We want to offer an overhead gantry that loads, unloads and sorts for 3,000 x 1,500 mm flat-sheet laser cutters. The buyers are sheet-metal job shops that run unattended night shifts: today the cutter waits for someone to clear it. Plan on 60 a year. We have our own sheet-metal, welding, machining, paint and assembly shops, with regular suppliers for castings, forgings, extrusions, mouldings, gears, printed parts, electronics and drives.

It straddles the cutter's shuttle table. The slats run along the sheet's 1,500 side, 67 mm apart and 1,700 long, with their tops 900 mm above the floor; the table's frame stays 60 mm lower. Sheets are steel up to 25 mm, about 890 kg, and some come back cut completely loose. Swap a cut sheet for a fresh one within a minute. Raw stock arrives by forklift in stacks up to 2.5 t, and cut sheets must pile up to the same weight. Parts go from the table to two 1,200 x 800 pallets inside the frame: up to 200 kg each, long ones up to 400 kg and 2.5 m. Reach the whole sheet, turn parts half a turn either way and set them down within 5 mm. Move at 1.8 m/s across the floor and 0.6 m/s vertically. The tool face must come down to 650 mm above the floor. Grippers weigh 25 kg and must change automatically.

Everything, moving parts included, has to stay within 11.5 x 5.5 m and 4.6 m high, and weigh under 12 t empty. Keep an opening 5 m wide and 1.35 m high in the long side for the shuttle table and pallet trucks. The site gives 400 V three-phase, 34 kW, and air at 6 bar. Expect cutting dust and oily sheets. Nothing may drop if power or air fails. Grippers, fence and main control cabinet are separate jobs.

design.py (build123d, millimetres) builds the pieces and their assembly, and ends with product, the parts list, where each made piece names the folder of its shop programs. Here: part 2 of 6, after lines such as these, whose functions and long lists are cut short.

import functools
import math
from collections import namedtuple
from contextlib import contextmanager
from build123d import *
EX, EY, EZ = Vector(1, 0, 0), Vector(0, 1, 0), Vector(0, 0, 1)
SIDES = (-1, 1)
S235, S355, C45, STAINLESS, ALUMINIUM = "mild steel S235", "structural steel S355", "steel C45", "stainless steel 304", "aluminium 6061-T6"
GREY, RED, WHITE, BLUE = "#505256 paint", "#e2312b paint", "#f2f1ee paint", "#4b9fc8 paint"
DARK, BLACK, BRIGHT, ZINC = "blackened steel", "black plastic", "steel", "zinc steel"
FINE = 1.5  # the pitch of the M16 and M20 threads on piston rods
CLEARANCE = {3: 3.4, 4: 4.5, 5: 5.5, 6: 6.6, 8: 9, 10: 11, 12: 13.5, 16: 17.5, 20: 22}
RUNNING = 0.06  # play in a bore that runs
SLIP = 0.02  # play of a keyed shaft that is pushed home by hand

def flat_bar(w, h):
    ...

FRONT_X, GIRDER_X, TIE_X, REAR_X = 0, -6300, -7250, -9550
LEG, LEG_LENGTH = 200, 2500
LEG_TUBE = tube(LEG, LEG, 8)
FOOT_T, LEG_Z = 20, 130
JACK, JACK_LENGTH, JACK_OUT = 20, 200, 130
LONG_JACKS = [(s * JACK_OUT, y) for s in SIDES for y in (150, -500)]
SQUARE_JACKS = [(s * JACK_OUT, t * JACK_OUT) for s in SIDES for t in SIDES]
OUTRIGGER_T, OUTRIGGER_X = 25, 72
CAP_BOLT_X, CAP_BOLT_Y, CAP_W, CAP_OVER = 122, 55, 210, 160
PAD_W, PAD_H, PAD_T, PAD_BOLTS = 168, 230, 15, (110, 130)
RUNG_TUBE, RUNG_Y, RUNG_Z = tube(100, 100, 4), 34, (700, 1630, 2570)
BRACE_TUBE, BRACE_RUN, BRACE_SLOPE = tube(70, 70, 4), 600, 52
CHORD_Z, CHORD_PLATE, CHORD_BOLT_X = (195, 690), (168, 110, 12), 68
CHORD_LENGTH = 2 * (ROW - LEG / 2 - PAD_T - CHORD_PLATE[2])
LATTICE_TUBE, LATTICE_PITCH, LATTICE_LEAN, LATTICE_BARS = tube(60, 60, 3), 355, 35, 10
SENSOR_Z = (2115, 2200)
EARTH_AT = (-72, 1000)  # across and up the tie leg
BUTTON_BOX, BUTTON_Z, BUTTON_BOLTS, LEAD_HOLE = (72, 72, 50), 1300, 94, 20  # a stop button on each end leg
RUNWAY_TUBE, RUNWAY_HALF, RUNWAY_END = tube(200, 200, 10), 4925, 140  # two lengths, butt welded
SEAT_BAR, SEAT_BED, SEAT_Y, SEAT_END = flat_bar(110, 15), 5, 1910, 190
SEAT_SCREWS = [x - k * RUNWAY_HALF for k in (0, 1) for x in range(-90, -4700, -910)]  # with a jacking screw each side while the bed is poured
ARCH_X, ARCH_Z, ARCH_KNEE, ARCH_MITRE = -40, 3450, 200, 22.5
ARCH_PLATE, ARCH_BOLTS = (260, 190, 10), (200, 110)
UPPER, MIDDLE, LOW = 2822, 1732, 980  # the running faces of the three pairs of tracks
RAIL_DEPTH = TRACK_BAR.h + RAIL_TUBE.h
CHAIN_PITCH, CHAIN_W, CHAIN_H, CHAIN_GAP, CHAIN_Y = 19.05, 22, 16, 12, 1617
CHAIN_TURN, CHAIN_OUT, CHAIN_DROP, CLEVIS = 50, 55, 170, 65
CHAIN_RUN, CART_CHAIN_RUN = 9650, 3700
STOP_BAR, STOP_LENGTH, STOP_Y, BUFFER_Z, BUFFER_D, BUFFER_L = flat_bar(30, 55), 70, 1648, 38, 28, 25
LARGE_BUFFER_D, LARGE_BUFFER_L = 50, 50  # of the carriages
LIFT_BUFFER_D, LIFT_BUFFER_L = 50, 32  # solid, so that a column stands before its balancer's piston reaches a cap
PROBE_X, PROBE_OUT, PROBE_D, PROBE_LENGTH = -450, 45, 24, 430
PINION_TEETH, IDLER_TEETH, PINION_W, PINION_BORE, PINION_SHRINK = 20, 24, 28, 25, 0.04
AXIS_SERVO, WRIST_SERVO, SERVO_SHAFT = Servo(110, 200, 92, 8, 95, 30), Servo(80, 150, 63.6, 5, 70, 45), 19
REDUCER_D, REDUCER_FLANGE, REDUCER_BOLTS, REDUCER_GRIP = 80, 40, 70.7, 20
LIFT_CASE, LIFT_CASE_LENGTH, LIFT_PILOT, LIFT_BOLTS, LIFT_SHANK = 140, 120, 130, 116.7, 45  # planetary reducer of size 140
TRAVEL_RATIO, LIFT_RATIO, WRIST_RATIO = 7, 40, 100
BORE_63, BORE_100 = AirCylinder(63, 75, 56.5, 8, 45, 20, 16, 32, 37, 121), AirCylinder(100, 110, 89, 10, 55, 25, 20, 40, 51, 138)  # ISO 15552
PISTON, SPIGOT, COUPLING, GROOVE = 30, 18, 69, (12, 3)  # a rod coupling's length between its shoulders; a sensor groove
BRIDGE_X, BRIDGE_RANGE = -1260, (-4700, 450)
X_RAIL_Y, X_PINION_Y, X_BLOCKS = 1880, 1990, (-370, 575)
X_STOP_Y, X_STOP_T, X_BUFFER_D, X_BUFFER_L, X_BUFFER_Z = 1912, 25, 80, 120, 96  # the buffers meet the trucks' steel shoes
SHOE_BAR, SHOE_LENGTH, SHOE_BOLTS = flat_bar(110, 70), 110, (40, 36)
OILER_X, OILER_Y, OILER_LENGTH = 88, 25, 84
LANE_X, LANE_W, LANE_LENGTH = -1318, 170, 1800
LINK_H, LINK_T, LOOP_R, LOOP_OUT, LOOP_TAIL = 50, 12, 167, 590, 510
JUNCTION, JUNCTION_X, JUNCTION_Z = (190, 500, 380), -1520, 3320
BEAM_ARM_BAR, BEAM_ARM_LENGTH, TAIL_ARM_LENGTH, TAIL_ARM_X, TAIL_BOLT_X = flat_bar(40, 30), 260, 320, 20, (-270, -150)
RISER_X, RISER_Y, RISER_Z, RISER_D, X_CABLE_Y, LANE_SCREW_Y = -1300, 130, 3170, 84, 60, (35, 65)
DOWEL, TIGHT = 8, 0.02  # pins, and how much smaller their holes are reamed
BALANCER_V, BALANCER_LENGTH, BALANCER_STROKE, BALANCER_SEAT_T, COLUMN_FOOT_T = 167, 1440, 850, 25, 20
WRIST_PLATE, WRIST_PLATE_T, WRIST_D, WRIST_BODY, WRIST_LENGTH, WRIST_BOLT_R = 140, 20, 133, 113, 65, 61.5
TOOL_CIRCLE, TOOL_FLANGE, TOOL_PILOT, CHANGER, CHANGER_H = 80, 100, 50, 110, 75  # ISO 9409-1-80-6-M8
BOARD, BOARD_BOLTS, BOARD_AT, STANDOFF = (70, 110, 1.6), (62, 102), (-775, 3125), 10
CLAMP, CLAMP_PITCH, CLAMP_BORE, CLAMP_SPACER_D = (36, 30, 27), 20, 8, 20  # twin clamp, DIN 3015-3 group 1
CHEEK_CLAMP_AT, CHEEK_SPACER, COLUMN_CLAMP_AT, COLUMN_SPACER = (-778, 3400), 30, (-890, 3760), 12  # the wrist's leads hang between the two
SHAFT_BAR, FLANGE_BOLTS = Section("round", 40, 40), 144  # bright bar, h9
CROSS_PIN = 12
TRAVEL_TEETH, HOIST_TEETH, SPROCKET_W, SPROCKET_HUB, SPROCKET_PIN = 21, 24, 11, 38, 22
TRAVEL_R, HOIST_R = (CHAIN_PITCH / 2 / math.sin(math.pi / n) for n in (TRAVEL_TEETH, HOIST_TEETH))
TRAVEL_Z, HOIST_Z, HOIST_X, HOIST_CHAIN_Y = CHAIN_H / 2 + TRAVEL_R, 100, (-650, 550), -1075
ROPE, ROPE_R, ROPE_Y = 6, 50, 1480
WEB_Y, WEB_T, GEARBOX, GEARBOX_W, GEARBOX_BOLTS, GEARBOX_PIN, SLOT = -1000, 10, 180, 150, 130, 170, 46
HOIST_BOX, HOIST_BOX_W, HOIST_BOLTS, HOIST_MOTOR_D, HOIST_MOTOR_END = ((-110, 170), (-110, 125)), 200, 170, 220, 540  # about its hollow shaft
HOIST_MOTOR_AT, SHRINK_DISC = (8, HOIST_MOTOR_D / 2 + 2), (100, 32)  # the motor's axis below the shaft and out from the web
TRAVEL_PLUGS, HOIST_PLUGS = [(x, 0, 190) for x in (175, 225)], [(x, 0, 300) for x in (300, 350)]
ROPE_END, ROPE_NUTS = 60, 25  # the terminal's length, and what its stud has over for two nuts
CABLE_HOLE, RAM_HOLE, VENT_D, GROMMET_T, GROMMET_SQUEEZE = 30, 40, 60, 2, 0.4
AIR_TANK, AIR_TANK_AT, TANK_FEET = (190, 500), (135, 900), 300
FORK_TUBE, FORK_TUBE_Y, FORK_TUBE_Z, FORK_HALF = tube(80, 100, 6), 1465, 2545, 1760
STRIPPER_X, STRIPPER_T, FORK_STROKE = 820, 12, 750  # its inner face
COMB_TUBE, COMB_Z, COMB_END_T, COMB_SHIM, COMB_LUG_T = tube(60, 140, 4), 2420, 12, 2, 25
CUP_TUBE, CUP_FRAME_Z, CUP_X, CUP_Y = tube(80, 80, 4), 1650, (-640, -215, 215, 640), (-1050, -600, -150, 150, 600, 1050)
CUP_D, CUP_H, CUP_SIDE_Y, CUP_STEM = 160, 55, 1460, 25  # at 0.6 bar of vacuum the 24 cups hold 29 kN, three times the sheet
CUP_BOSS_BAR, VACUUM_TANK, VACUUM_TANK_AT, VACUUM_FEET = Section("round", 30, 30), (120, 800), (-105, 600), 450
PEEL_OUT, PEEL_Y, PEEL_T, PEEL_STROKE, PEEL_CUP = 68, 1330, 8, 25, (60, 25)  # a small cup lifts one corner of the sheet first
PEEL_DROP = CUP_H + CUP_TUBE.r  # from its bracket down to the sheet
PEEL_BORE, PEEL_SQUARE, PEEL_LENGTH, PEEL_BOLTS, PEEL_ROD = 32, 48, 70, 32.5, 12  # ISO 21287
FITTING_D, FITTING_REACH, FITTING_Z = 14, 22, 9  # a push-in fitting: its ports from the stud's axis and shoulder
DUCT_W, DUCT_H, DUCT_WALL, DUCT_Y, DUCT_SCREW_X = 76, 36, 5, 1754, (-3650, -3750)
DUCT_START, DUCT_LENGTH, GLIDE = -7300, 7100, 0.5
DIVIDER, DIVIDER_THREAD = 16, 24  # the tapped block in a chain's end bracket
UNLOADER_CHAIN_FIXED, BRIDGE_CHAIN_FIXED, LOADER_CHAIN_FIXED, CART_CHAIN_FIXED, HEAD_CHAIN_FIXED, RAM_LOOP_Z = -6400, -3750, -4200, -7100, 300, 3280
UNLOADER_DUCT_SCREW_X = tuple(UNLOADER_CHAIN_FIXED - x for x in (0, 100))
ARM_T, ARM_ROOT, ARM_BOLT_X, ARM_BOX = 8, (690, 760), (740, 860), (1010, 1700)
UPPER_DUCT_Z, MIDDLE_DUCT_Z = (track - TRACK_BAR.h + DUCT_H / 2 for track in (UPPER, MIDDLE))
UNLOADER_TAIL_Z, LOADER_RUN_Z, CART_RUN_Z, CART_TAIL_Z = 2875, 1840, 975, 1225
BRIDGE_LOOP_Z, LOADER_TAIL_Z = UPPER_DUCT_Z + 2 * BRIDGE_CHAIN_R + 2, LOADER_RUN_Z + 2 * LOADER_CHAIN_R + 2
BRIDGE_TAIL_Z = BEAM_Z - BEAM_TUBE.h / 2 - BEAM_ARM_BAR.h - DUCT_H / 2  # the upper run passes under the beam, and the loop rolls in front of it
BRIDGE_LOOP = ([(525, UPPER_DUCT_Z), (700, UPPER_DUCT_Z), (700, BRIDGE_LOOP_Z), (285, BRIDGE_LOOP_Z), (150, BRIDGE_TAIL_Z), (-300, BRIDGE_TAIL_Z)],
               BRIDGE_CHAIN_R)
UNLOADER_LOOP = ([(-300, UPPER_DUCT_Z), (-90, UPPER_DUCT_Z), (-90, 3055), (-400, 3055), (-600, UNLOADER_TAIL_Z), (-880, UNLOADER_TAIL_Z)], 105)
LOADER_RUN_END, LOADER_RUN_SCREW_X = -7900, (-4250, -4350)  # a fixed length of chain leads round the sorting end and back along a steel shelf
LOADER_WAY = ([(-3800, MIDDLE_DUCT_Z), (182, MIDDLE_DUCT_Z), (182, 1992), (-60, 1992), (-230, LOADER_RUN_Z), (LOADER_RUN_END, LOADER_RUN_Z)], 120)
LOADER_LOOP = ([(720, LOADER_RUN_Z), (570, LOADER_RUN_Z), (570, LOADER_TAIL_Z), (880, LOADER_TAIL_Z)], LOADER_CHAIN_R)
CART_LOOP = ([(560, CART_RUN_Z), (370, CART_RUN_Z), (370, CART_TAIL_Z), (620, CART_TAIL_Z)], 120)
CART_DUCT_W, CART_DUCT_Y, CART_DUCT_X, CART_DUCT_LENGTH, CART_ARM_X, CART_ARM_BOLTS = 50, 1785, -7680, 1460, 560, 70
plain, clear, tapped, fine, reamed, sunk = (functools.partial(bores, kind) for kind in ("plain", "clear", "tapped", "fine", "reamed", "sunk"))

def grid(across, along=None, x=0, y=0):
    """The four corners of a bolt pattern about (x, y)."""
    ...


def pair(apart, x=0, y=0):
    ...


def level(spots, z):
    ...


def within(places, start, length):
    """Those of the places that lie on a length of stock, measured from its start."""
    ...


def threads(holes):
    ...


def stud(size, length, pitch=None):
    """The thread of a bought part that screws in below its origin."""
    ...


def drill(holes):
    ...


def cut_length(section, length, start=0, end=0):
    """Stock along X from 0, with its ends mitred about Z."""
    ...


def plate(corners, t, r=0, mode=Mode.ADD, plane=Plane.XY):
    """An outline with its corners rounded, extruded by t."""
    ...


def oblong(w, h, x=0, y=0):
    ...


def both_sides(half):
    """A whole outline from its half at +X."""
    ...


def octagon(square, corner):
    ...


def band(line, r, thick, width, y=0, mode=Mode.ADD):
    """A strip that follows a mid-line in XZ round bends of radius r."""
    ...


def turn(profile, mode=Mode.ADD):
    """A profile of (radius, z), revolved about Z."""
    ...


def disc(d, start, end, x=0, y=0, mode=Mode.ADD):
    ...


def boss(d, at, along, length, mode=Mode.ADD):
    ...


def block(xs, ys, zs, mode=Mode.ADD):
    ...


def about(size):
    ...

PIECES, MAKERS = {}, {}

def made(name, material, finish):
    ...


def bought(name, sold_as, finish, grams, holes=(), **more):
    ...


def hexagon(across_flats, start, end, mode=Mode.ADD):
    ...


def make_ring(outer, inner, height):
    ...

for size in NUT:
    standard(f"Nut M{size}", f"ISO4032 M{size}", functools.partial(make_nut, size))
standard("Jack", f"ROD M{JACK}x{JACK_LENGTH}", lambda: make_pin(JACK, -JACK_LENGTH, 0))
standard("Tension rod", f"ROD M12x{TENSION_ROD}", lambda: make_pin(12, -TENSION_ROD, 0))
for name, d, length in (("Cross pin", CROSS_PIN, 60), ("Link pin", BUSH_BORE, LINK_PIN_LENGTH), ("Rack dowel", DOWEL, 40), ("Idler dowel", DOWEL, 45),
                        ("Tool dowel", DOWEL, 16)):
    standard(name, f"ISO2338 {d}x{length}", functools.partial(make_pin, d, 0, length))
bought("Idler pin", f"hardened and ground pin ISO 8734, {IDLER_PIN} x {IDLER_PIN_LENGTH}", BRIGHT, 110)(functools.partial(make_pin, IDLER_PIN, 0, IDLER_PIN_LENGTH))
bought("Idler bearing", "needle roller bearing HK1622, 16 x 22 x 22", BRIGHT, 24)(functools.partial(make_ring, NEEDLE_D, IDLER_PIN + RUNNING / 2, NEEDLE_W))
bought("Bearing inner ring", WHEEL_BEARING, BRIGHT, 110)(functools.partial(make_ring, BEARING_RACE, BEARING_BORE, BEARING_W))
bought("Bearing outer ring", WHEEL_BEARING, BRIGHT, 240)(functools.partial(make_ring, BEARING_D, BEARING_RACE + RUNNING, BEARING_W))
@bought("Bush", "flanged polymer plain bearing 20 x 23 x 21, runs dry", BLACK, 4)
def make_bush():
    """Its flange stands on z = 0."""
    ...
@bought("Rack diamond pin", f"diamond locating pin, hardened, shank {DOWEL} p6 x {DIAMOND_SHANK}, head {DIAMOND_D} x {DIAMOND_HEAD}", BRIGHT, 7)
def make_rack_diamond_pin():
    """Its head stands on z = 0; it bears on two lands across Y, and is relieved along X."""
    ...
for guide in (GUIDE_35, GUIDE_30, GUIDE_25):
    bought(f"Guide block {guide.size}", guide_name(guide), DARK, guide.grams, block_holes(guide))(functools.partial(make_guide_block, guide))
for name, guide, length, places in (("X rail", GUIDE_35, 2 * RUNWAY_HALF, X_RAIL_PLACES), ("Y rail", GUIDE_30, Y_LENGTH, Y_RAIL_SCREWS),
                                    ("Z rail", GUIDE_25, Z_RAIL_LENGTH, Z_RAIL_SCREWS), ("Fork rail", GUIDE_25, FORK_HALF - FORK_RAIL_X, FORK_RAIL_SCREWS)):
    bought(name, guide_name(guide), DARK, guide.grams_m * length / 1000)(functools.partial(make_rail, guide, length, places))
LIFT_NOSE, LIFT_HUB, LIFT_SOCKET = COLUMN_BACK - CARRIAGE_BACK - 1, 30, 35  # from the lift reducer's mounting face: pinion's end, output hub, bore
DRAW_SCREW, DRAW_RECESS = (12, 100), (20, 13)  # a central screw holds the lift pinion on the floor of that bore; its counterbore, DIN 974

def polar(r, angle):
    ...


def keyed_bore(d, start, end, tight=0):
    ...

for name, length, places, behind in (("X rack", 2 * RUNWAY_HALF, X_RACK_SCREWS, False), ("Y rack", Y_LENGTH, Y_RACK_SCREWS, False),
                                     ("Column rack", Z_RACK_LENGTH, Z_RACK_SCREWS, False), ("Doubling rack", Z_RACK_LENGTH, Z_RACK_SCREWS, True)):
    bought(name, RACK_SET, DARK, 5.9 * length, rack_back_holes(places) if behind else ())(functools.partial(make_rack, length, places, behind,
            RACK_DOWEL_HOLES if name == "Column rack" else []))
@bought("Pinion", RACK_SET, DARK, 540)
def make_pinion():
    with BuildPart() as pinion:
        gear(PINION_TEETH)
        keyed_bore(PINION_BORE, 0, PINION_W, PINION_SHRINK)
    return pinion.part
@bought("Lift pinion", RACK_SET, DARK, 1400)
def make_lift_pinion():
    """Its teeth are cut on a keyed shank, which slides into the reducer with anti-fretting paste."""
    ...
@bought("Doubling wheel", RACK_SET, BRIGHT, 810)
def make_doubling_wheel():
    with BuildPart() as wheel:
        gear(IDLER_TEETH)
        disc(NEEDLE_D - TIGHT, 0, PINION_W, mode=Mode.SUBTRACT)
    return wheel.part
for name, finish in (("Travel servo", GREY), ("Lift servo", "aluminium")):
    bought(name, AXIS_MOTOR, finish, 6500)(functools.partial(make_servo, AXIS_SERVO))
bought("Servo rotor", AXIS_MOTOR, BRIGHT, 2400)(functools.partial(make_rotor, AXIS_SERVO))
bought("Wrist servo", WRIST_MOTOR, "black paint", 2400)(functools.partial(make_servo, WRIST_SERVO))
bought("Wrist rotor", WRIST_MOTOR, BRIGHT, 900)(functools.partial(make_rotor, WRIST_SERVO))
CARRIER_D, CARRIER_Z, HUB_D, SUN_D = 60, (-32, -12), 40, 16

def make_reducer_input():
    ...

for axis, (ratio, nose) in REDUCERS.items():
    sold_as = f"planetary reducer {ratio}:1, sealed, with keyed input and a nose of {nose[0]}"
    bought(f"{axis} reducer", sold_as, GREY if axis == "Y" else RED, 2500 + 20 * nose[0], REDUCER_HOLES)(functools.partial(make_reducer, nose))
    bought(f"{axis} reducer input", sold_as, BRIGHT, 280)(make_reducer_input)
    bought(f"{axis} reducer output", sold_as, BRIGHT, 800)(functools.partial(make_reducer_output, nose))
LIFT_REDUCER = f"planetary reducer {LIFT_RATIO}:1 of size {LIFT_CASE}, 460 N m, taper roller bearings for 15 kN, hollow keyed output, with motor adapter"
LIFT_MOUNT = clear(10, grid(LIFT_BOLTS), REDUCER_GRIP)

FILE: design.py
LIFT_ADAPTER_HOLES = tapped(AXIS_SERVO.thread, level(grid(AXIS_SERVO.bolts), REDUCER_FLANGE), 16)
LIFT_OUTPUT_HOLE = tapped(DRAW_SCREW[0], [(0, 0, LIFT_SOCKET)], 20, EZ, blind=True)
LIFT_HUB_D, LIFT_CARRIER_D, LIFT_CARRIER_Z = 75, 110, (45, LIFT_CASE_LENGTH + CARRIER_Z[1])


@bought("Z reducer", LIFT_REDUCER, GREY, 8500)
def make_lift_reducer():
    """It is mounted by the face on z = 0."""
    with BuildPart() as case:
        plate(octagon(LIFT_CASE, 3), REDUCER_GRIP)
        turn([(0, LIFT_CASE_LENGTH), (LIFT_PILOT / 2 - 0.02, LIFT_CASE_LENGTH), (LIFT_PILOT / 2 - 0.02, -11), (LIFT_PILOT / 2 - 1, -12), (0, -12)])
        disc(LIFT_HUB_D + RUNNING, -12, LIFT_CARRIER_Z[0], mode=Mode.SUBTRACT)
        disc(LIFT_CARRIER_D + 1, LIFT_CARRIER_Z[0] - RUNNING, LIFT_CARRIER_Z[1] + RUNNING, mode=Mode.SUBTRACT)
        disc(PINION_BORE + RUNNING, LIFT_CARRIER_Z[1], LIFT_CASE_LENGTH, mode=Mode.SUBTRACT)
        drill(LIFT_MOUNT)
    return case.part


@bought("Z reducer adapter", LIFT_REDUCER, RED, 1100, LIFT_ADAPTER_HOLES)
def make_lift_adapter():
    with BuildPart() as adapter:
        plate(octagon(AXIS_SERVO.square, 6), REDUCER_FLANGE)
        disc(AXIS_SERVO.pilot + 0.03, REDUCER_FLANGE - 4, REDUCER_FLANGE, mode=Mode.SUBTRACT)
        disc(HUB_D + RUNNING, 0, REDUCER_FLANGE - 5 + RUNNING, mode=Mode.SUBTRACT)
        disc(SERVO_SHAFT + 7, 0, REDUCER_FLANGE, mode=Mode.SUBTRACT)
        drill(LIFT_ADAPTER_HOLES)
    return adapter.part


@bought("Z reducer output", LIFT_REDUCER, BRIGHT, 5000, LIFT_OUTPUT_HOLE)
def make_lift_output():
    with BuildPart() as shaft:
        disc(LIFT_CARRIER_D, *LIFT_CARRIER_Z)  # planet carriers
        disc(LIFT_HUB_D, -LIFT_HUB, LIFT_CARRIER_Z[0])
        disc(SUN_D + RUNNING, LIFT_CARRIER_Z[1] - 13, LIFT_CARRIER_Z[1], mode=Mode.SUBTRACT)
        keyed_bore(LIFT_SHANK, -LIFT_HUB, LIFT_SOCKET)
        drill(LIFT_OUTPUT_HOLE)
    return shaft.part


bought("Z reducer input", LIFT_REDUCER, BRIGHT, 280)(make_reducer_input)

CYCLOIDAL = f"cycloidal reducer {WRIST_RATIO}:1 of size 25, 245 N m, with lip seal and a moment bearing for 780 N m"
WRIST_SPOTS = [polar(WRIST_BOLT_R, (k + 0.5) * math.pi / 6) for k in range(12) if k % 3 != 1]
TOOL_SPOTS = [polar(TOOL_CIRCLE / 2, (k + 0.5) * math.pi / 3) for k in range(6)]
WRIST_CASE_HOLES = clear(5, level(WRIST_SPOTS, -12), 12, EZ)
WRIST_FLANGE_HOLES = tapped(8, level(TOOL_SPOTS, -WRIST_LENGTH), 16, EZ)
CHANGER_HOLES = clear(8, level(TOOL_SPOTS, -20), 20, EZ)
TOOL_DOWEL_AT, CHANGER_PORT = (TOOL_CIRCLE / 2, 0), Vector(0, 6 - CHANGER / 2, -50)


@bought("Wrist reducer", CYCLOIDAL, DARK, 2000)
def make_wrist_reducer():
    with BuildPart() as case:
        disc(WRIST_D, -12, 0)
        disc(WRIST_BODY, -55, 0)
        disc(WRIST_SERVO.pilot - 0.03, 0, 4)
        disc(SERVO_SHAFT + 7, 0, 4, mode=Mode.SUBTRACT)
        disc(HUB_D + RUNNING, -32, 0, mode=Mode.SUBTRACT)
        disc(TOOL_FLANGE + 6 + RUNNING, -48 - RUNNING, -32 + RUNNING, mode=Mode.SUBTRACT)
        disc(TOOL_FLANGE + RUNNING, -55, -48, mode=Mode.SUBTRACT)
        drill(WRIST_CASE_HOLES)
    return case.part


@bought("Wrist reducer input", CYCLOIDAL, BRIGHT, 250)
def make_wrist_reducer_input():
    with BuildPart() as crank:
        disc(HUB_D, -32 + RUNNING, -RUNNING)
        keyed_bore(SERVO_SHAFT, WRIST_PLATE_T - WRIST_SERVO.shaft - 1, 0, -SLIP)
    return crank.part


@bought("Wrist flange", CYCLOIDAL, BRIGHT, 1900, WRIST_FLANGE_HOLES)
def make_wrist_flange():
    with BuildPart() as flange:
        disc(TOOL_FLANGE + 6, -48, -32)
        disc(TOOL_FLANGE, -WRIST_LENGTH, -48)
        disc(TOOL_PILOT, -WRIST_LENGTH, 6 - WRIST_LENGTH, mode=Mode.SUBTRACT)  # ISO 9409 pilot
        drill(WRIST_FLANGE_HOLES + reamed(DOWEL + TIGHT, [(*TOOL_DOWEL_AT, -WRIST_LENGTH)], 10, EZ))
    return flange.part


@bought("Tool changer", "ball-lock tool changer master, 300 kg and 800 N m, stays locked without air, with lock and presence sensors", GREY, 3200)
def make_tool_changer():
    with BuildPart() as master:
        plate(octagon(CHANGER, 12), CHANGER_H, 3, plane=Plane.XY.offset(-CHANGER_H))
        disc(TOOL_PILOT - 0.03, 0, 5)
        disc(46, -CHANGER_H, 30 - CHANGER_H, mode=Mode.SUBTRACT)  # socket for the gripper's locking stud
        for s in SIDES:
            disc(12, -CHANGER_H - 22, -CHANGER_H, s * 42, s * 42)
        boss(18, CHANGER_PORT, -EY, 6, Mode.SUBTRACT)  # keyed socket for air and sensors
        drill(CHANGER_HOLES + plain(14, level(TOOL_SPOTS, -CHANGER_H), CHANGER_H - 20, EZ) + reamed(DOWEL - TIGHT, [(*TOOL_DOWEL_AT, 0)], 8))
    return master.part


# ---- Air cylinders; the rod points down from the front face on z = 0
def cylinder_holes(size):
    return tapped(size.thread, level(grid(size.bolts), 0), 18, EZ)


def coupling_hole(size):
    return fine(size.rod_thread, [(0, 0, COUPLING)], size.rod_end + 2)


def make_cylinder(size, length, stroke):
    with BuildPart() as barrel:
        plate(octagon(size.square, 4), length)
        disc(size.spigot - 0.1, -SPIGOT, 0)
        for s in SIDES:
            block(about(GROOVE[0]), (s * size.square / 2, s * (size.square / 2 - GROOVE[1])), (45, length - 45), Mode.SUBTRACT)
        disc(size.bore + RUNNING, PISTON, 2 * PISTON + stroke, mode=Mode.SUBTRACT)
        disc(size.rod + RUNNING, -SPIGOT, PISTON, mode=Mode.SUBTRACT)
        drill(cylinder_holes(size))
    return barrel.part


def make_piston_rod(size, stroke):
    """Its shoulder lies on z = 0."""
    with BuildPart() as rod:
        top = size.neck + 2 * PISTON + stroke
        disc(size.rod, 0, top)
        disc(size.rod_thread, -size.rod_end, 0)
        disc(size.bore, top - PISTON, top)
    return rod.part


def make_coupling(size, stud_length):
    with BuildPart() as coupling:
        hexagon(1.5 * size.rod_thread, 0, COUPLING)
        disc(2.25 * size.rod_thread, 12, COUPLING - 22)
        disc(size.rod_thread, -stud_length, 0)
        drill(coupling_hole(size))
    return coupling.part


FORK_CYLINDER_LENGTH, SWITCH_Z = BORE_100.length + FORK_STROKE, (62, 45 + FORK_STROKE)
for name, size, length, stroke, stud_length, finish, grams, more in (
        ("Balancer", BORE_63, BALANCER_LENGTH, BALANCER_STROKE, COLUMN_FOOT_T, GREY, 7200, "an air reservoir at its back"),
        ("Fork cylinder", BORE_100, FORK_CYLINDER_LENGTH, FORK_STROKE, COMB_LUG_T, "aluminium", 7500,
         "a pilot check valve on each port and two magnetic switches in its groove")):
    sold_as, thread = f"pneumatic cylinder ISO 15552, bore {size.bore}, stroke {stroke}, cushioned, with {more}", size.rod_thread
    bought(name, sold_as, finish, grams, cylinder_holes(size))(functools.partial(make_cylinder, size, length, stroke))
    bought(f"{name} rod", sold_as, "chrome", 6.5 * size.rod ** 2, threads=stud(thread, size.rod_end, FINE))(functools.partial(make_piston_rod, size, stroke))
    bought(f"{name} coupling", f"self-aligning rod coupling M{thread} x {FINE}", ZINC, 1.8 * thread ** 2,
           threads=stud(thread, stud_length, FINE) + threads(coupling_hole(size)))(functools.partial(make_coupling, size, stud_length))


@bought("Cylinder switch", PIECES["Fork cylinder"]["bought"], BLACK, 10)
def make_cylinder_switch():
    with BuildPart() as switch:
        plate(oblong(30, GROOVE[0]), 12, 1)
    return switch.part


PEEL_UNIT = f"compact pneumatic cylinder ISO 21287, bore {PEEL_BORE}, stroke {PEEL_STROKE}, with a hollow rod for vacuum"
PEEL_HOLES, PEEL_ROD_HOLE = tapped(6, level(grid(PEEL_BOLTS), 0), 14, EZ), tapped(8, [(0, 0, 0)], 14, EZ)
PEEL_ROD_OUT = PEEL_T + PEEL_DROP - PEEL_CUP[1]


@bought("Peel cylinder", PEEL_UNIT, "aluminium", 330, PEEL_HOLES)
def make_peel_cylinder():
    with BuildPart() as barrel:
        plate(octagon(PEEL_SQUARE, 3), PEEL_LENGTH)
        disc(PEEL_BORE + RUNNING, 15, 27 + PEEL_STROKE, mode=Mode.SUBTRACT)
        disc(PEEL_ROD + RUNNING, 0, 15, mode=Mode.SUBTRACT)
        drill(PEEL_HOLES)
    return barrel.part


@bought("Peel rod", PEEL_UNIT, "chrome", 90, PEEL_ROD_HOLE)
def make_peel_rod():
    with BuildPart() as rod:
        disc(PEEL_ROD, 0, PEEL_ROD_OUT + 15)
        disc(PEEL_BORE, PEEL_ROD_OUT + 15, PEEL_ROD_OUT + 27)
        drill(PEEL_ROD_HOLE)
    return rod.part


# ---- Gearmotors, bearings, chains and sprockets of the three carriages
GEARBOX_HOLES = tapped(10, level(grid(GEARBOX_BOLTS), 0), 20, EZ)
HOIST_BOX_HOLES = tapped(12, level(grid(HOIST_BOLTS), 0), 24, EZ)
FLANGE_HOLES = tapped(12, level(pair(FLANGE_BOLTS), 0), 20, EZ)
SHAFT_SEAT = SHAFT_BAR.w + 0.05


def pin_hole(z, d):
    return reamed(CROSS_PIN - TIGHT, [(d / 2, 0, z)], d, -EX)


def make_gearmotor():
    """Its hollow shaft stands on Z; the motor points along X."""
    with BuildPart() as case:
        plate(oblong(GEARBOX, GEARBOX), GEARBOX_W, 20)
        boss(128, (GEARBOX / 2, 0, GEARBOX_W / 2), EX, 200)
        boss(140, (GEARBOX / 2 + 200, 0, GEARBOX_W / 2), EX, 100)  # cowl over brake, encoder and fan
        plate(oblong(120, 100, 200), 60, 8, plane=Plane.XY.offset(115))  # its inverter
        for plug in TRAVEL_PLUGS:
            boss(30, plug, -EZ, 20)
        disc(60 + RUNNING, 0, GEARBOX_W, mode=Mode.SUBTRACT)
        disc(121, 55 - RUNNING, 95 + RUNNING, mode=Mode.SUBTRACT)
        drill(GEARBOX_HOLES)
    return case.part


def make_hollow_shaft():
    with BuildPart() as shaft:
        disc(60, 5, GEARBOX_PIN + 15)
        disc(120, 55, 95)  # output wheel
        disc(SHAFT_SEAT, 0, GEARBOX_PIN + 15, mode=Mode.SUBTRACT)
        drill(reamed(CROSS_PIN - TIGHT, [(0, 30, GEARBOX_PIN)], 60, -EY))
    return shaft.part


def make_hoist_gearmotor():
    """Its hollow shaft stands on Z; the motor points along X, and Y is down."""
    (back, front), (top, bottom) = HOIST_BOX
    axis = Vector(front, *HOIST_MOTOR_AT)
    with BuildPart() as case:
        plate([(back, bottom), (front, bottom), (front, top), (back, top)], HOIST_BOX_W, 22)
        boss(HOIST_MOTOR_D - 10, axis, EX, HOIST_MOTOR_END - front)
        boss(HOIST_MOTOR_D, axis + EX * (HOIST_MOTOR_END - front - 130), EX, 130)  # cowl over brake, encoder and fan
        plate(oblong(170, 150, 325, axis.Y), 90, 8, plane=Plane.XY.offset(HOIST_PLUGS[0][2] - 105))  # its inverter and braking resistor
        for plug in HOIST_PLUGS:
            boss(30, plug, -EZ, 20)
        disc(60 + RUNNING, 0, HOIST_BOX_W, mode=Mode.SUBTRACT)
        disc(201, 70 - RUNNING, 130 + RUNNING, mode=Mode.SUBTRACT)
        drill(HOIST_BOX_HOLES)
    return case.part


def make_hoist_hollow_shaft():
    with BuildPart() as shaft:
        disc(60, 5, HOIST_BOX_W + 8)
        disc(200, 70, 130)  # output wheel
        disc(SHRINK_DISC[0], HOIST_BOX_W + 8, HOIST_BOX_W + 8 + SHRINK_DISC[1])
        disc(SHAFT_BAR.w, 0, HOIST_BOX_W + 8 + SHRINK_DISC[1], mode=Mode.SUBTRACT)
    return shaft.part


TRAVEL_TORQUE, TRAVEL_RPM, HOIST_TORQUE, HOIST_RPM = 170, 120, 1000, 36  # N m and 1/min at the hollow shaft
TRAVEL_UNIT = (f"geared synchronous motor with bevel stage and hollow shaft, 400 V 2.2 kW, {TRAVEL_TORQUE} N m at {TRAVEL_RPM} rpm, "
               "with inverter, braking resistor, brake and multiturn encoder")
HOIST_UNIT = (f"geared motor of frame 112 with bevel stage, hollow shaft and shrink disc for 2200 N m, 400 V 4 kW, {HOIST_TORQUE} N m continuous at {HOIST_RPM} rpm, "
              "with inverter, braking resistor for 4 kW, brake, multiturn encoder and geared limit switch")
bought("Travel gearmotor", TRAVEL_UNIT, BLUE, 29000, GEARBOX_HOLES)(make_gearmotor)
bought("Travel hollow shaft", TRAVEL_UNIT, BRIGHT, 5000)(make_hollow_shaft)
bought("Hoist gearmotor", HOIST_UNIT, BLUE, 76000, HOIST_BOX_HOLES)(make_hoist_gearmotor)
bought("Hoist hollow shaft", HOIST_UNIT, BRIGHT, 14000)(make_hoist_hollow_shaft)

FLANGE_UNIT = "flanged ball bearing unit 208, bore 40, two tapped holes, locking collar"


@bought("Flange bearing", FLANGE_UNIT, RED, 1300, FLANGE_HOLES)
def make_flange_bearing():
    with BuildPart() as housing:
        plate(both_sides([(20, -48), (88, -15), (88, 15), (20, 48)]), 20, 8)
        disc(94, 0, 36)
        disc(52 + RUNNING, 0, 36, mode=Mode.SUBTRACT)
        disc(66 + RUNNING, 10 - RUNNING, 28 + RUNNING, mode=Mode.SUBTRACT)
        drill(FLANGE_HOLES)
    return housing.part


@bought("Flange bearing ring", FLANGE_UNIT, BRIGHT, 450)
def make_flange_bearing_ring():
    with BuildPart() as ring:
        disc(52, 4, 46)
        disc(66, 10, 28)
        disc(SHAFT_BAR.w, 0, 46, mode=Mode.SUBTRACT)
    return ring.part


CHAIN_RACK = f"chain rack set: roller chain 12B-1 with end fittings, sprockets of {TRAVEL_TEETH} teeth"
CHAIN_DRIVE = f"sprocket 12B-1, {HOIST_TEETH} teeth, with a clamping set for 900 N m"
CHAIN_ANCHOR = clear(10, [(20, 0), (50, 0)], CHAIN_H - 2)


def make_sprocket(count, r, pinned):
    with BuildPart() as wheel:
        with BuildSketch(Plane.XY.offset(-SPROCKET_W / 2)) as teeth:
            Circle(r + 5)
            with PolarLocations(r + 0.5, count):
                Circle(6.5, mode=Mode.SUBTRACT)
        extrude(teeth.sketch, amount=SPROCKET_W)
        disc(60 if pinned else 95, 0, SPROCKET_HUB)
        disc(SHAFT_SEAT if pinned else SHAFT_BAR.w, -SPROCKET_W, SPROCKET_HUB, mode=Mode.SUBTRACT)
        if pinned:
            drill(pin_hole(SPROCKET_PIN, 60))
    return wheel.part


def clevis_hole(run):
    return tapped(12, [(run + CHAIN_TURN, 0, -CHAIN_DROP - CLEVIS)], 30, EZ)


def make_track_chain(run):
    """It starts at its anchor, lies on z = 0, and turns down into a clevis. The rollers are left out"""
    x = run + CHAIN_TURN
    with BuildPart() as chain:
        band([(0, CHAIN_H / 2), (x, CHAIN_H / 2), (x, -CHAIN_DROP)], CHAIN_TURN, CHAIN_H, CHAIN_W)
        block((70, run - 20), about(CHAIN_GAP), (2, CHAIN_H), Mode.SUBTRACT)
        disc(CHAIN_W + 4, -CHAIN_DROP - CLEVIS, -CHAIN_DROP, x)
        block((0, 65), about(CHAIN_W), (CHAIN_H - 2, CHAIN_H), Mode.SUBTRACT)
        drill(CHAIN_ANCHOR + clevis_hole(run))
    return chain.part


bought("Travel sprocket", CHAIN_RACK, DARK, 1300)(functools.partial(make_sprocket, TRAVEL_TEETH, TRAVEL_R, True))
bought("Hoist sprocket", CHAIN_DRIVE, DARK, 2800)(functools.partial(make_sprocket, HOIST_TEETH, HOIST_R, False))
for name, run in (("Track chain", CHAIN_RUN), ("Cart chain", CART_CHAIN_RUN)):
    bought(name, CHAIN_RACK, DARK, 1.2 * run + 500, clevis_hole(run))(functools.partial(make_track_chain, run))


@bought("Hoist chain", "roller chain 12B-1, 150 links, with a joining link", DARK, 3500)
def make_hoist_chain():
    with BuildPart() as chain:
        for d, width, mode in ((2 * HOIST_R + CHAIN_H, CHAIN_W, Mode.ADD), (2 * HOIST_R - CHAIN_H, CHAIN_W, Mode.SUBTRACT),
                               (2 * HOIST_R + 10.1, CHAIN_GAP, Mode.SUBTRACT)):
            with BuildSketch():
                SlotCenterToCenter(HOIST_X[1] - HOIST_X[0], d)
            extrude(amount=width / 2, both=True, mode=mode)
    return chain.part


# ---- Small bought fittings
def make_stud_part(profile, size, length, lead=0):
    with BuildPart() as part:
        turn([(0, 0), *profile, (0, profile[-1][1])])
        disc(size, -length, 0)
        if lead:
            disc(lead, -length, 0, mode=Mode.SUBTRACT)
    return part.part


for name, sold_as, finish, grams, profile, size, length in (
        ("Buffer", "polyurethane buffer 28 x 25 with stud M8", "black rubber", 30,
         [(BUFFER_D / 2, 0), (BUFFER_D / 2, BUFFER_L - 3), (BUFFER_D / 2 - 3, BUFFER_L)], 8, 10),
        *((name, f"cellular polyurethane buffer {d} x {length} on a steel plate, stud M{size}", "black rubber", d * d * length / 1000,
           [(d / 2, 0), (d / 2, length - 6), (d / 2 - 6, length)], size, size + 2)
          for name, d, length, size in (("Large buffer", LARGE_BUFFER_D, LARGE_BUFFER_L, 8), ("Bridge buffer", X_BUFFER_D, X_BUFFER_L, 12))),
        ("Lift buffer", f"solid polyurethane buffer {LIFT_BUFFER_D} x {LIFT_BUFFER_L}, 95 Shore A, on a steel plate, stud M8", "black rubber", 120,
         [(LIFT_BUFFER_D / 2, 0), (LIFT_BUFFER_D / 2, LIFT_BUFFER_L - 2), (LIFT_BUFFER_D / 2 - 2, LIFT_BUFFER_L)], 8, 10),
        ("Peel cup", f"suction cup {PEEL_CUP[0]} NBR on a ball joint, hollow stud M8", "black rubber", 60,
         [(9, 0), (9, 10), (22, 14), (PEEL_CUP[0] / 2, PEEL_CUP[1])], 8, 10),
        ("Sheet sensor", "double-sheet sensor 24 V for steel to 4, sprung, hollow stud M12", "aluminium", 350, [(18, 0), (18, PEEL_DROP - 2), (16, PEEL_DROP)], 12, 22),
        ("Truck buffer", "buffer pin 20 x 120 with stud M12", GREY, 250, [(10, 0), (10, 118), (8, 120)], 12, 16),
        ("Light barrier", "time-of-flight light barrier 24 V, range 10 m, hollow stud M8", "aluminium", 90, [(17, 0), (17, 26), (13, 30)], 8, 10),
        ("Rack oiler", "spring-driven grease dispenser, stud M8", GREY, 500, [(14, 0), (14, 10), (32, 14), (32, 62), (20, 70), (20, OILER_LENGTH)], 8, 12),
        ("Stack probe", "optical stack height sensor 24 V on a stem, hollow stud M12", "aluminium", 600,
         [(PROBE_D / 2, 0), (PROBE_D / 2, PROBE_LENGTH - 2), (PROBE_D / 2 - 2, PROBE_LENGTH)], 12, 18),
        ("Earth stud", "brass earth stud M8 with a lug for 16 mm2", "brass", 25, [(9, 0), (9, 5), (5, 5), (5, 22)], 8, 8),
        *((f"{kind} rope end", f"swaged terminal for wire rope {ROPE}, stud M12 x {beam.h + ROPE_NUTS}", ZINC, 200,
           [(11, 0), (11, ROPE_END - 15), (7, ROPE_END)], 12, beam.h + ROPE_NUTS)
          for kind, beam in (("Fork", FORK_TUBE), ("Cup", CUP_TUBE))),
        ("Gauge", "pressure gauge 80, 0 to 10 bar, stud M10", WHITE, 180, [(8, 0), (8, 12), (38, 12), (40, 16), (40, 36), (37, 38)], 10, 10)):
    bought(name, sold_as, finish, grams, threads=stud(size, length))(functools.partial(make_stud_part, profile, size, length,
            5.5 if "hollow" in sold_as else 0))
STANDOFF_HOLE = tapped(3, [(0, 0, STANDOFF)], 7)


@bought("Standoff", "brass spacer M3 x 10, male and female", "brass", 2, threads=stud(3, 6) + threads(STANDOFF_HOLE))
def make_standoff():
    with BuildPart() as spacer:
        hexagon(5.5, 0, STANDOFF)
        disc(3, -6, 0)
        drill(STANDOFF_HOLE)
    return spacer.part


@bought("Suction cup", f"suction cup {CUP_D} NBR on a sprung hollow stem M16, with flow check valve", "black rubber", 620, threads=stud(16, CUP_STEM))
def make_suction_cup():
    """It points up from its shoulder on z = 0."""
    with BuildPart() as cup:
        turn([(3, -CUP_STEM), (8, -CUP_STEM), (8, 0), (15, 0), (15, 26), (55, 30), (66, 42), (CUP_D / 2, CUP_H), (CUP_D / 2 - 5, CUP_H), (55, 44), (3, 42)])
    return cup.part

def make_fitting(through):
    """A swivelling push-in fitting on a stud; its ports lie along X."""
    with BuildPart() as fitting:
        disc(10, -10, 0)
        disc(FITTING_D + 2, 0, 2 * FITTING_Z)
        for d, mode in ((FITTING_D, Mode.ADD), (8.2, Mode.SUBTRACT)):
            boss(d, (-FITTING_REACH, 0, FITTING_Z), EX, 2 * FITTING_REACH if through else FITTING_REACH + 3, mode)
        disc(5, -10, FITTING_Z, mode=Mode.SUBTRACT)
    return fitting.part


for name in ("tee", "elbow"):
    bought(f"Hose {name}", f"push-in {name} for hose 8, swivelling, stud M10", "brass", 30,
           threads=stud(10, 10))(functools.partial(make_fitting, name == "tee"))


def make_grommet(d):
    """Its flange stands on z = 0."""
    with BuildPart() as grommet:
        turn([(d / 2 - GROMMET_T, GROMMET_T), (d / 2 + 3, GROMMET_T), (d / 2 + 3, 0), ((d + GROMMET_SQUEEZE) / 2, 0), ((d + GROMMET_SQUEEZE) / 2, -8),
              (d / 2 - GROMMET_T, -8)])
    return grommet.part


for d in (CABLE_HOLE, RAM_HOLE, VENT_D, RISER_D):
    bought(f"Grommet {d}", f"rubber cable grommet {d}", "black rubber", d / 5, material="rubber")(functools.partial(make_grommet, d))
CLAMP_HOLE = clear(6, [(0, 0)], CLAMP[2])


@bought("Cable clamp", f"twin clamp DIN 3015-3 for two lines of {CLAMP_BORE}, with its steel cover plate", BLACK, 35)
def make_cable_clamp():
    """It stands on z = 0; the leads run along Y."""
    with BuildPart() as clamp:
        plate(oblong(*CLAMP[:2]), CLAMP[2], 2)
        for x, y in pair(CLAMP_PITCH, y=-CLAMP[1] / 2):
            boss(CLAMP_BORE, (x, y, CLAMP[2] / 2), EY, CLAMP[1], Mode.SUBTRACT)
        drill(CLAMP_HOLE)
    return clamp.part


for length in (CHEEK_SPACER, COLUMN_SPACER):
    bought(f"Clamp spacer {length}", f"steel spacer sleeve {CLAMP_SPACER_D} x {length} for M6", ZINC,
           2.2 * length)(functools.partial(make_ring, CLAMP_SPACER_D, CLEARANCE[6], length))


def make_enclosure(size, holes, glands=()):
    """A box that stands on z = 0, with the seam of its lid; glands: (place, way)."""
    with BuildPart() as box:
        plate(oblong(size[0] - 3, size[1] - 3), size[2] - 1, 6)
        plate(oblong(size[0], size[1]), size[2] / 4, 7, plane=Plane.XY.offset(0.75 * size[2]))
        for at, way in glands:
            boss(30, at, -way, 25)
        drill(holes)
    return box.part


TERMINAL, TERMINAL_BOLTS = (160, 110, 80), 120
TERMINAL_HOLES = tapped(6, level(pair(TERMINAL_BOLTS), 0), 12, EZ)
TERMINAL_GLANDS = [(Vector(s * (TERMINAL[0] / 2 + 18), y, 30), EX * s) for s in SIDES for y in (-25, 25)]
JUNCTION_BOLTS = (120, 400)
JUNCTION_HOLES = tapped(8, level(grid(*JUNCTION_BOLTS), 0), 14, EZ)
GLAND_PITCH = 32
JUNCTION_GLANDS = ([(Vector(k * GLAND_PITCH, s * RISER_Y, -18), -EZ) for k in range(-2, 3) for s in SIDES]
                   + [(Vector(*spot, -18), -EZ) for s in SIDES for spot in ((0, s * X_CABLE_Y), (s * GLAND_PITCH, 0))])
CONNECTOR, CONNECTOR_Z, CONNECTOR_BOLTS = (240, 130, 80), 1100, 300
CONNECTOR_HOLES = clear(6, pair(CONNECTOR_BOLTS), 6)
CONNECTOR_GLANDS = [(Vector(s * (CONNECTOR[0] / 2 + 18), y, 35), EX * s) for s in SIDES for y in (-48, -16, 16, 48)]
VALVES, VALVE_HOLES = (80, 150, 42), tapped(6, [(0, s * 50, 0) for s in SIDES], 12, EZ)
VALVE_SOCKET = Vector(VALVES[0] / 2 - 6, 0, VALVES[2] / 2)
REGULATOR_HOLES, GAUGE_HOLE = clear(6, [(-12, s * 22) for s in SIDES], 70), tapped(10, [(30, 0, 48)], 13, -EX)
bought("Terminal box", "terminal box 400 V 20 A, IP65, with glands and a bulkhead air coupling", "light grey plastic", 900,
       TERMINAL_HOLES)(functools.partial(make_enclosure, TERMINAL, TERMINAL_HOLES, TERMINAL_GLANDS))
bought("Junction box", "fan-cooled drive box 400 V 40 A, IP54, with rectifier, braking resistor, eight servo drives of 17 A peak, air manifold and glands",
       GREY, 30000, JUNCTION_HOLES)(functools.partial(make_enclosure, JUNCTION, JUNCTION_HOLES, JUNCTION_GLANDS))
for name, sold_as in (("Valve island", "valve island 24 V, four 5/3 valves of 1 W, shut in the middle, with eight sensor inputs"),
                      ("Vacuum unit", "vacuum unit 24 V with two ejectors, check valves, two vacuum switches, blow-off and peel valves and a sensor input")):
    bought(name, sold_as, GREY, 1100, VALVE_HOLES)(functools.partial(make_enclosure, VALVES, VALVE_HOLES + plain(12, [VALVE_SOCKET], 6, EX)))
BUTTON_HOLES = clear(5, pair(BUTTON_BOLTS), 4)


@bought("Stop button", "emergency stop button, two channels, 24 V, in a box with its lead out of the back", "yellow plastic", 250)
def make_stop_button():
    with BuildPart() as box:
        plate(oblong(*BUTTON_BOX[:2]), BUTTON_BOX[2], 6)
        plate(oblong(BUTTON_BOLTS + 14, 20), BUTTON_HOLES[0].depth, 5)
        turn([(0, BUTTON_BOX[2]), *((r, BUTTON_BOX[2] + z) for r, z in ((11, 0), (11, 12), (20, 12), (20, 20), (14, 25), (0, 25)))])
        drill(BUTTON_HOLES)
    return box.part


AIR_TANK_HOLES = clear(6, grid(AIR_TANK[0] + 30, TANK_FEET), 4)
VACUUM_TANK_HOLES = clear(6, [(VACUUM_TANK[0] / 2 + 20, s * VACUUM_FEET / 2) for s in SIDES], 4)
AIR_TANK_Z, VACUUM_TANK_Z = AIR_TANK[0] / 2 + 2, -30  # their axes above their feet


def make_tank(size, z, holes):
    """It lies along Y, with its feet on z = 0."""
    with BuildPart() as tank:
        boss(size[0], (0, -size[1] / 2, z), EY, size[1])
        fillet(tank.edges().filter_by(GeomType.CIRCLE), size[0] / 10)
        for hole in holes:
            block((0, hole.at.X + math.copysign(12, hole.at.X)), (hole.at.Y - 20, hole.at.Y + 20), (0, hole.depth))
        drill(holes)
    return tank.part


bought("Air tank", "stainless air reservoir 13 l, 16 bar, with feet", "stainless steel", 5500)(functools.partial(make_tank, AIR_TANK, AIR_TANK_Z, AIR_TANK_HOLES))
bought("Vacuum tank", "aluminium vacuum reservoir 8 l with feet", "aluminium", 2800)(functools.partial(make_tank, VACUUM_TANK, VACUUM_TANK_Z, VACUUM_TANK_HOLES))


@bought("Connector box", "connector box 400 V 63 A with keyed sockets, a fuse for each outlet, earth bar and air inlet G1/2", GREY, 3500)
def make_connector_box():
    with BuildPart() as box:
        add(make_enclosure(CONNECTOR, CONNECTOR_HOLES, CONNECTOR_GLANDS))
        block(about(CONNECTOR_BOLTS + 24), about(30), (0, 6))
        drill(CONNECTOR_HOLES)
    return box.part


@bought("Regulator", "relieving precision pressure regulator, 0 to 10 bar, push-in ports 8, gauge port M10", GREY, 700, GAUGE_HOLE)
def make_regulator():
    with BuildPart() as regulator:
        plate(oblong(60, 70), 70, 5)
        boss(44, (0, 35, 35), EY, 55)
        drill(REGULATOR_HOLES + GAUGE_HOLE)
    return regulator.part


# ---- Energy chains; each is drawn as a lying part and a travelling part
HEAD_CHAIN, LONG_CHAIN = f"energy chain {LANE_W} x {LINK_H}, open links, R {LOOP_R}", f"energy chain {DUCT_W} x {DUCT_H}, closed links that bend both ways"
BAR_T, BAR_W, LOOP_SCREW_V = 8, 24, (97.5, 177.5)
LANE_HOLES = clear(6, [(y, 0) for y in LANE_SCREW_Y], BAR_T)
LOOP_HOLES = clear(6, [(v - LOOP_OUT, 0, LOOP_R - LINK_H / 2 + BAR_T) for v in LOOP_SCREW_V], BAR_T)
CART_CABLE_CHAIN = f"energy chain {CART_DUCT_W} x {DUCT_H}, closed links"
CART_DUCT_SCREW_X = [CART_CHAIN_FIXED + x for x in (20, 100)]


def end_holes(places, z, side=1):
    """The threads of a chain's end bracket, from above or from below."""
    return tapped(8, [(x, 0, z + side * DUCT_H / 2) for x in places], DIVIDER_THREAD, EZ * -side)


def duct_holes(z, places=DUCT_SCREW_X):
    return sunk(5, [(x, 0, z - DUCT_H / 2 + DUCT_WALL) for x in places], DUCT_WALL)


def duct(line, r, width=DUCT_W):
    band(line, r, DUCT_H, width)
    band(line, r, DUCT_H - 2 * DUCT_WALL, width - 2 * DUCT_WALL, mode=Mode.SUBTRACT)


@bought("Head chain run", HEAD_CHAIN, "dark grey plastic", 3600)
def make_head_chain_run():
    with BuildPart() as run:
        for s in SIDES:
            block((10, LANE_LENGTH), (s * LANE_W / 2, s * (LANE_W / 2 - LINK_T)), (0, LINK_H))
        block((10, 80), about(LANE_W), (0, BAR_T))
        with Locations([(x, 0, BAR_T / 2) for x in range(220, LANE_LENGTH, 130)]):
            Box(BAR_W, LANE_W, BAR_T)
        drill(LANE_HOLES)
    return run.part


@bought("Head chain loop", HEAD_CHAIN, "dark grey plastic", 2200)
def make_head_chain_loop():
    with BuildPart() as loop:
        for s in SIDES:
            band([(-100, -LOOP_R), (LOOP_R, -LOOP_R), (LOOP_R, LOOP_R), (-LOOP_TAIL, LOOP_R)], LOOP_R - 1, LINK_H, LINK_T, s * (LANE_W - LINK_T) / 2)
        for r in (LOOP_R + s * (LINK_H - BAR_T - 4) / 2 for s in SIDES):
            with Locations([Rot(0, 22.5 * k, 0) * Pos(0, 0, r) for k in range(7)] + [Pos(-65 * k, 0, r) for k in range(1, 6)]):
                Box(BAR_W, LANE_W - LINK_T, BAR_T)
        block((-LOOP_TAIL, 120 - LOOP_TAIL), about(LANE_W), (LOOP_R - LINK_H / 2, LOOP_R - LINK_H / 2 + BAR_T))
        block((-380, -320), about(LANE_W), (LOOP_R + LINK_H / 2, LOOP_R + LINK_H / 2 + 35))  # strain relief
        split(bisect_by=Plane.XY.offset(LINK_H / 2 - LOOP_R + 0.5))
        drill(LOOP_HOLES)
    return loop.part


def make_chain_run(start, length, width, screws):
    with BuildPart() as run:
        block((start, start + length), about(width), about(DUCT_H))
        block((start, start + length), about(width - 2 * DUCT_WALL), (DUCT_WALL - DUCT_H / 2, DUCT_H), Mode.SUBTRACT)
        drill(duct_holes(0, screws))
    return run.part


def make_chain_loop(loop, width, holes):
    (_, run_z), (_, tail_z), places = loop[0][0], loop[0][-1], [h.at.X for h in holes]
    with BuildPart() as chain:
        duct(*loop, width)
        split(bisect_by=Plane.XY.offset(run_z + DUCT_H / 2 + GLIDE))
        block((min(places) - 12, max(places) + 12), about(DIVIDER), (tail_z - DUCT_H / 2, tail_z + DUCT_H / 2))
        drill(holes)
    return chain.part


bought("Long chain run", LONG_CHAIN, BLACK, 6500)(functools.partial(make_chain_run, DUCT_START, DUCT_LENGTH, DUCT_W, DUCT_SCREW_X + UNLOADER_DUCT_SCREW_X))
bought("Cart chain run", CART_CABLE_CHAIN, BLACK, 1000)(functools.partial(make_chain_run, CART_DUCT_X - CART_DUCT_LENGTH / 2, CART_DUCT_LENGTH, CART_DUCT_W,
        CART_DUCT_SCREW_X))
for name, sold_as, grams, loop, width, holes in (
        ("Bridge", LONG_CHAIN, 1400, BRIDGE_LOOP, DUCT_W, end_holes(TAIL_BOLT_X, BRIDGE_TAIL_Z)),
        ("Unloader", LONG_CHAIN, 1200, UNLOADER_LOOP, DUCT_W, end_holes([-x for x in ARM_BOLT_X], UNLOADER_TAIL_Z)),
        ("Loader", LONG_CHAIN, 500, LOADER_LOOP, DUCT_W, end_holes(ARM_BOLT_X, LOADER_TAIL_Z)),
        ("Cart", CART_CABLE_CHAIN, 500, CART_LOOP, CART_DUCT_W, end_holes([CART_ARM_X + s * CART_ARM_BOLTS / 2 for s in SIDES], CART_TAIL_Z, -1))):
    bought(f"{name} chain loop", sold_as, BLACK, grams, holes)(functools.partial(make_chain_loop, loop, width, holes))


@bought("Loader chain run", LONG_CHAIN, BLACK, 12000)
def make_loader_chain_run():
    with BuildPart() as chain:
        duct(*LOADER_WAY)
        block((LOADER_RUN_END, LOADER_CHAIN_FIXED), about(DUCT_W - 2 * DUCT_WALL), (LOADER_RUN_Z, LOADER_RUN_Z + DUCT_H), Mode.SUBTRACT)
        drill(duct_holes(MIDDLE_DUCT_Z) + duct_holes(LOADER_RUN_Z, LOADER_RUN_SCREW_X)
              + plain(16, [(x, 0, LOADER_RUN_Z + DUCT_H) for x in DUCT_SCREW_X], LOADER_RUN_Z + DUCT_H - MIDDLE_DUCT_Z))
    return chain.part


# ---- Legs and feet. Local +Y points into the frame.
def jack_holes(kind, spots):
    return kind(JACK, spots, FOOT_T)


LONG_FLOOR_HOLES = jack_holes(tapped, LONG_JACKS) + clear(20, pair(340, y=165) + pair(340, y=-530), FOOT_T)
SQUARE_FLOOR_HOLES = jack_holes(tapped, SQUARE_JACKS) + clear(20, pair(320), FOOT_T)
VENT = plain(VENT_D, [(0, 0)], FOOT_T)
LONG_FOOT_HOLES, SQUARE_FOOT_HOLES = jack_holes(clear, LONG_JACKS) + VENT, jack_holes(clear, SQUARE_JACKS) + VENT
CAP_HOLES = clear(10, grid(2 * CAP_BOLT_X, 2 * CAP_BOLT_Y), FOOT_T)
LADDER_SPAN = GIRDER_X - TIE_X
LADDER_CAP_HOLES = clear(10, grid(LADDER_SPAN + 2 * CAP_BOLT_X, 2 * CAP_BOLT_Y), FOOT_T)
PAD_HOLES = tapped(12, grid(*PAD_BOLTS), PAD_T)
CONNECTOR_Y = 20
END_LEG_HOLES = (tapped(5, [(BUTTON_Z - LEG_Z + h.at.X, -LEG / 2, 0) for h in BUTTON_HOLES], LEG_TUBE.wall, EY)
                 + plain(LEAD_HOLE, [(BUTTON_Z - LEG_Z, -LEG / 2, 0)], LEG_TUBE.wall, EY))
GIRDER_LEG_HOLES = [h for s in SIDES for h in tapped(8, [(z - LEG_Z, s * LEG / 2, 0) for z in SENSOR_Z], LEG_TUBE.wall, EY * -s)]
EARTH_HOLE = tapped(8, [(EARTH_AT[1] - LEG_Z, -LEG / 2, EARTH_AT[0])], LEG_TUBE.wall, EY)
TIE_LEG_HOLES = EARTH_HOLE + tapped(6, [(CONNECTOR_Z - LEG_Z + s * CONNECTOR_BOLTS / 2, -LEG / 2, CONNECTOR_Y) for s in SIDES], LEG_TUBE.wall, EY)
BRACE_LENGTH = BRACE_RUN / math.cos(math.radians(BRACE_SLOPE))
CHORD_PLATE_HOLES, CHORD_PAD_HOLES = clear(12, pair(2 * CHORD_BOLT_X), CHORD_PLATE[2]), tapped(12, pair(2 * CHORD_BOLT_X), PAD_T)
LATTICE_RISE = CHORD_Z[1] - CHORD_Z[0] - RUNG_TUBE.h
LATTICE_LENGTH = LATTICE_RISE / math.cos(math.radians(LATTICE_LEAN))
SADDLE_BAR, SADDLE_LENGTH = flat_bar(60, LOW - RAIL_DEPTH - CHORD_Z[1] - RUNG_TUBE.h / 2), 160


LONG_FLOOR_PLATE_OUTLINE = both_sides([(210, -570), (210, -490), (140, -250), (140, -110), (210, 125), (210, 205)])


@made("Long floor plate", S235, GREY)
def make_long_floor_plate():
    with BuildPart() as piece:
        plate(LONG_FLOOR_PLATE_OUTLINE, FOOT_T, 35)
        drill(LONG_FLOOR_HOLES)
    return piece.part


SQUARE_FLOOR_PLATE_OUTLINE = oblong(380, 380)


@made("Square floor plate", S235, GREY)
def make_square_floor_plate():
    with BuildPart() as piece:
        plate(SQUARE_FLOOR_PLATE_OUTLINE, FOOT_T, 35)
        drill(SQUARE_FLOOR_HOLES)
    return piece.part


LONG_FOOT_PLATE_OUTLINE = both_sides([(162, -535), (162, -465), (112, -270), (112, -110), (162, 115), (162, 182)])


@made("Long foot plate", S235, GREY)
def make_long_foot_plate():
    with BuildPart() as piece:
        plate(LONG_FOOT_PLATE_OUTLINE, FOOT_T, 25)
        drill(LONG_FOOT_HOLES)
    return piece.part


SQUARE_FOOT_PLATE_OUTLINE = oblong(325, 325)


@made("Square foot plate", S235, GREY)
def make_square_foot_plate():
    with BuildPart() as piece:
        plate(SQUARE_FOOT_PLATE_OUTLINE, FOOT_T, 25)
        drill(SQUARE_FOOT_HOLES)
    return piece.part


@made("End leg", S355, GREY)
def make_end_leg():
    with BuildPart() as leg:
        cut_length(LEG_TUBE, LEG_LENGTH)
        drill(END_LEG_HOLES)
    return leg.part


@made("Girder leg", S355, GREY)
def make_girder_leg():
    with BuildPart() as leg:
        cut_length(LEG_TUBE, LEG_LENGTH)
        drill(GIRDER_LEG_HOLES)
    return leg.part


@made("Tie leg", S355, GREY)
def make_tie_leg():
    with BuildPart() as leg:
        cut_length(LEG_TUBE, LEG_LENGTH)
        drill(TIE_LEG_HOLES)
    return leg.part


OUTRIGGER_WINDOW = [(22, 75), (340, 75), (170, 578), (22, 630)]


@made("Outrigger", S235, GREY)
def make_outrigger():
    """X runs outward from the leg, Y up from the foot plate."""
    with BuildPart() as outrigger:
        with BuildSketch() as outline:
            Polygon((0, 0), (425, 0), (425, 60), (230, 635), (0, 715), align=None)
            fillet(outline.vertices().sort_by(Axis.Y)[-2], 90)
        extrude(amount=OUTRIGGER_T)
        plate(OUTRIGGER_WINDOW, OUTRIGGER_T, 22, Mode.SUBTRACT)
    return outrigger.part


@made("Leg cap", S235, GREY)
def make_leg_cap():
    with BuildPart() as cap:
        plate(oblong(2 * CAP_OVER, CAP_W), FOOT_T, 10)
        drill(CAP_HOLES + plain(LEAD_HOLE, [(0, 0)], FOOT_T))
    return cap.part


@made("Ladder cap", S235, GREY)
def make_ladder_cap():
    with BuildPart() as cap:
        plate(oblong(LADDER_SPAN + 2 * CAP_OVER, CAP_W), FOOT_T, 10)
        drill(LADDER_CAP_HOLES + plain(LEAD_HOLE, [(LADDER_SPAN / 2, 0)], FOOT_T))
    return cap.part


@made("Pad", S235, GREY)
def make_pad():
    with BuildPart() as pad:
        plate(oblong(PAD_W, PAD_H), PAD_T, 8)
        drill(PAD_HOLES)
    return pad.part


@made("Rung", S355, GREY)
def make_rung():
    with BuildPart() as rung:
        cut_length(RUNG_TUBE, LADDER_SPAN - LEG)
    return rung.part


@made("Brace", S355, GREY)
def make_brace():
    with BuildPart() as brace:
        cut_length(BRACE_TUBE, BRACE_LENGTH, start=BRACE_SLOPE - 90, end=BRACE_SLOPE)
    return brace.part


@made("Chord", S355, GREY)
def make_chord():
    with BuildPart() as chord:
        cut_length(RUNG_TUBE, CHORD_LENGTH)
    return chord.part


@made("Chord plate", S235, GREY)
def make_chord_plate():
    with BuildPart() as piece:
        plate(oblong(*CHORD_PLATE[:2]), CHORD_PLATE[2], 8)
        drill(CHORD_PLATE_HOLES)
    return piece.part


@made("Chord pad", S235, GREY)
def make_chord_pad():
    with BuildPart() as pad:
        plate(oblong(*CHORD_PLATE[:2]), PAD_T, 8)
        drill(CHORD_PAD_HOLES)
    return pad.part


@made("Lattice bar", S355, GREY)
def make_lattice_bar():
    with BuildPart() as piece:
        cut_length(LATTICE_TUBE, LATTICE_LENGTH, start=-LATTICE_LEAN, end=-LATTICE_LEAN)
    return piece.part


@made("Saddle", S235, GREY)
def make_saddle():
    with BuildPart() as saddle:
        cut_length(SADDLE_BAR, SADDLE_LENGTH)
    return saddle.part


# ---- Runways and arch
RUNWAY_STARTS = [RUNWAY_END - k * RUNWAY_HALF for k in (1, 2)]
SEAT_STARTS = [SEAT_END - k * RUNWAY_HALF for k in (1, 2)]
CAP_BOLTS_X = [x + s * CAP_BOLT_X for x in (FRONT_X, REAR_X) for s in SIDES] + [GIRDER_X + CAP_BOLT_X, TIE_X - CAP_BOLT_X]
STOP_BOLTS, STOP_REACH = 24, STOP_LENGTH / 2 + BUFFER_L  # from a stop's middle to the tip of its buffer
X_STOPS = [BRIDGE_X + block_x + end + s * (SHOE_LENGTH / 2 + X_BUFFER_L) for s, block_x, end in zip(SIDES, X_BLOCKS, BRIDGE_RANGE)]
X_STOP_FOOT = 47
X_STOP_OUTLINE = [(0, 0), (220, 0), (220, X_STOP_FOOT), (58, X_STOP_FOOT), (40, 135), (0, 135)]
X_STOP_HOLES = clear(12, [(x, X_STOP_FOOT, X_STOP_T / 2) for x in (75, 115, 195)], X_STOP_FOOT, -EY)
X_BUFFER_HOLE = tapped(12, [(0, X_BUFFER_Z, X_STOP_T / 2)], 18, EX, blind=True)


def stop_bolts(middles):
    return [x + s * STOP_BOLTS / 2 for x in middles for s in SIDES]


def runway_holes(start):
    half, wall = RUNWAY_TUBE.w / 2, RUNWAY_TUBE.wall
    arch = within([ARCH_X + s * ARCH_BOLTS[0] / 2 for s in SIDES], start, RUNWAY_HALF)
    return (tapped(10, [(x, s * CAP_BOLT_Y, -half) for x in within(CAP_BOLTS_X, start, RUNWAY_HALF) for s in SIDES], wall, EZ)
            + tapped(8, [(x, 0, half) for x in within(SEAT_SCREWS, start, RUNWAY_HALF)], wall)
            + plain(LEAD_HOLE, [(x, 0, -half) for x in within((FRONT_X, GIRDER_X, REAR_X), start, RUNWAY_HALF)], wall, EZ)
            + [h for s in SIDES for h in tapped(10, [(x, s * half, t * ARCH_BOLTS[1] / 2) for x in arch for t in SIDES], wall, EY * -s)])


def bar_holes(bar, middle, start, length, rows):
    """Tapped holes through a flat bar; rows: (thread, distance from the machine's middle, places along X)."""
    return [h for size, y, places in rows for h in tapped(size, [(x, y - middle, bar.h / 2) for x in within(places, start, length)], bar.h)]
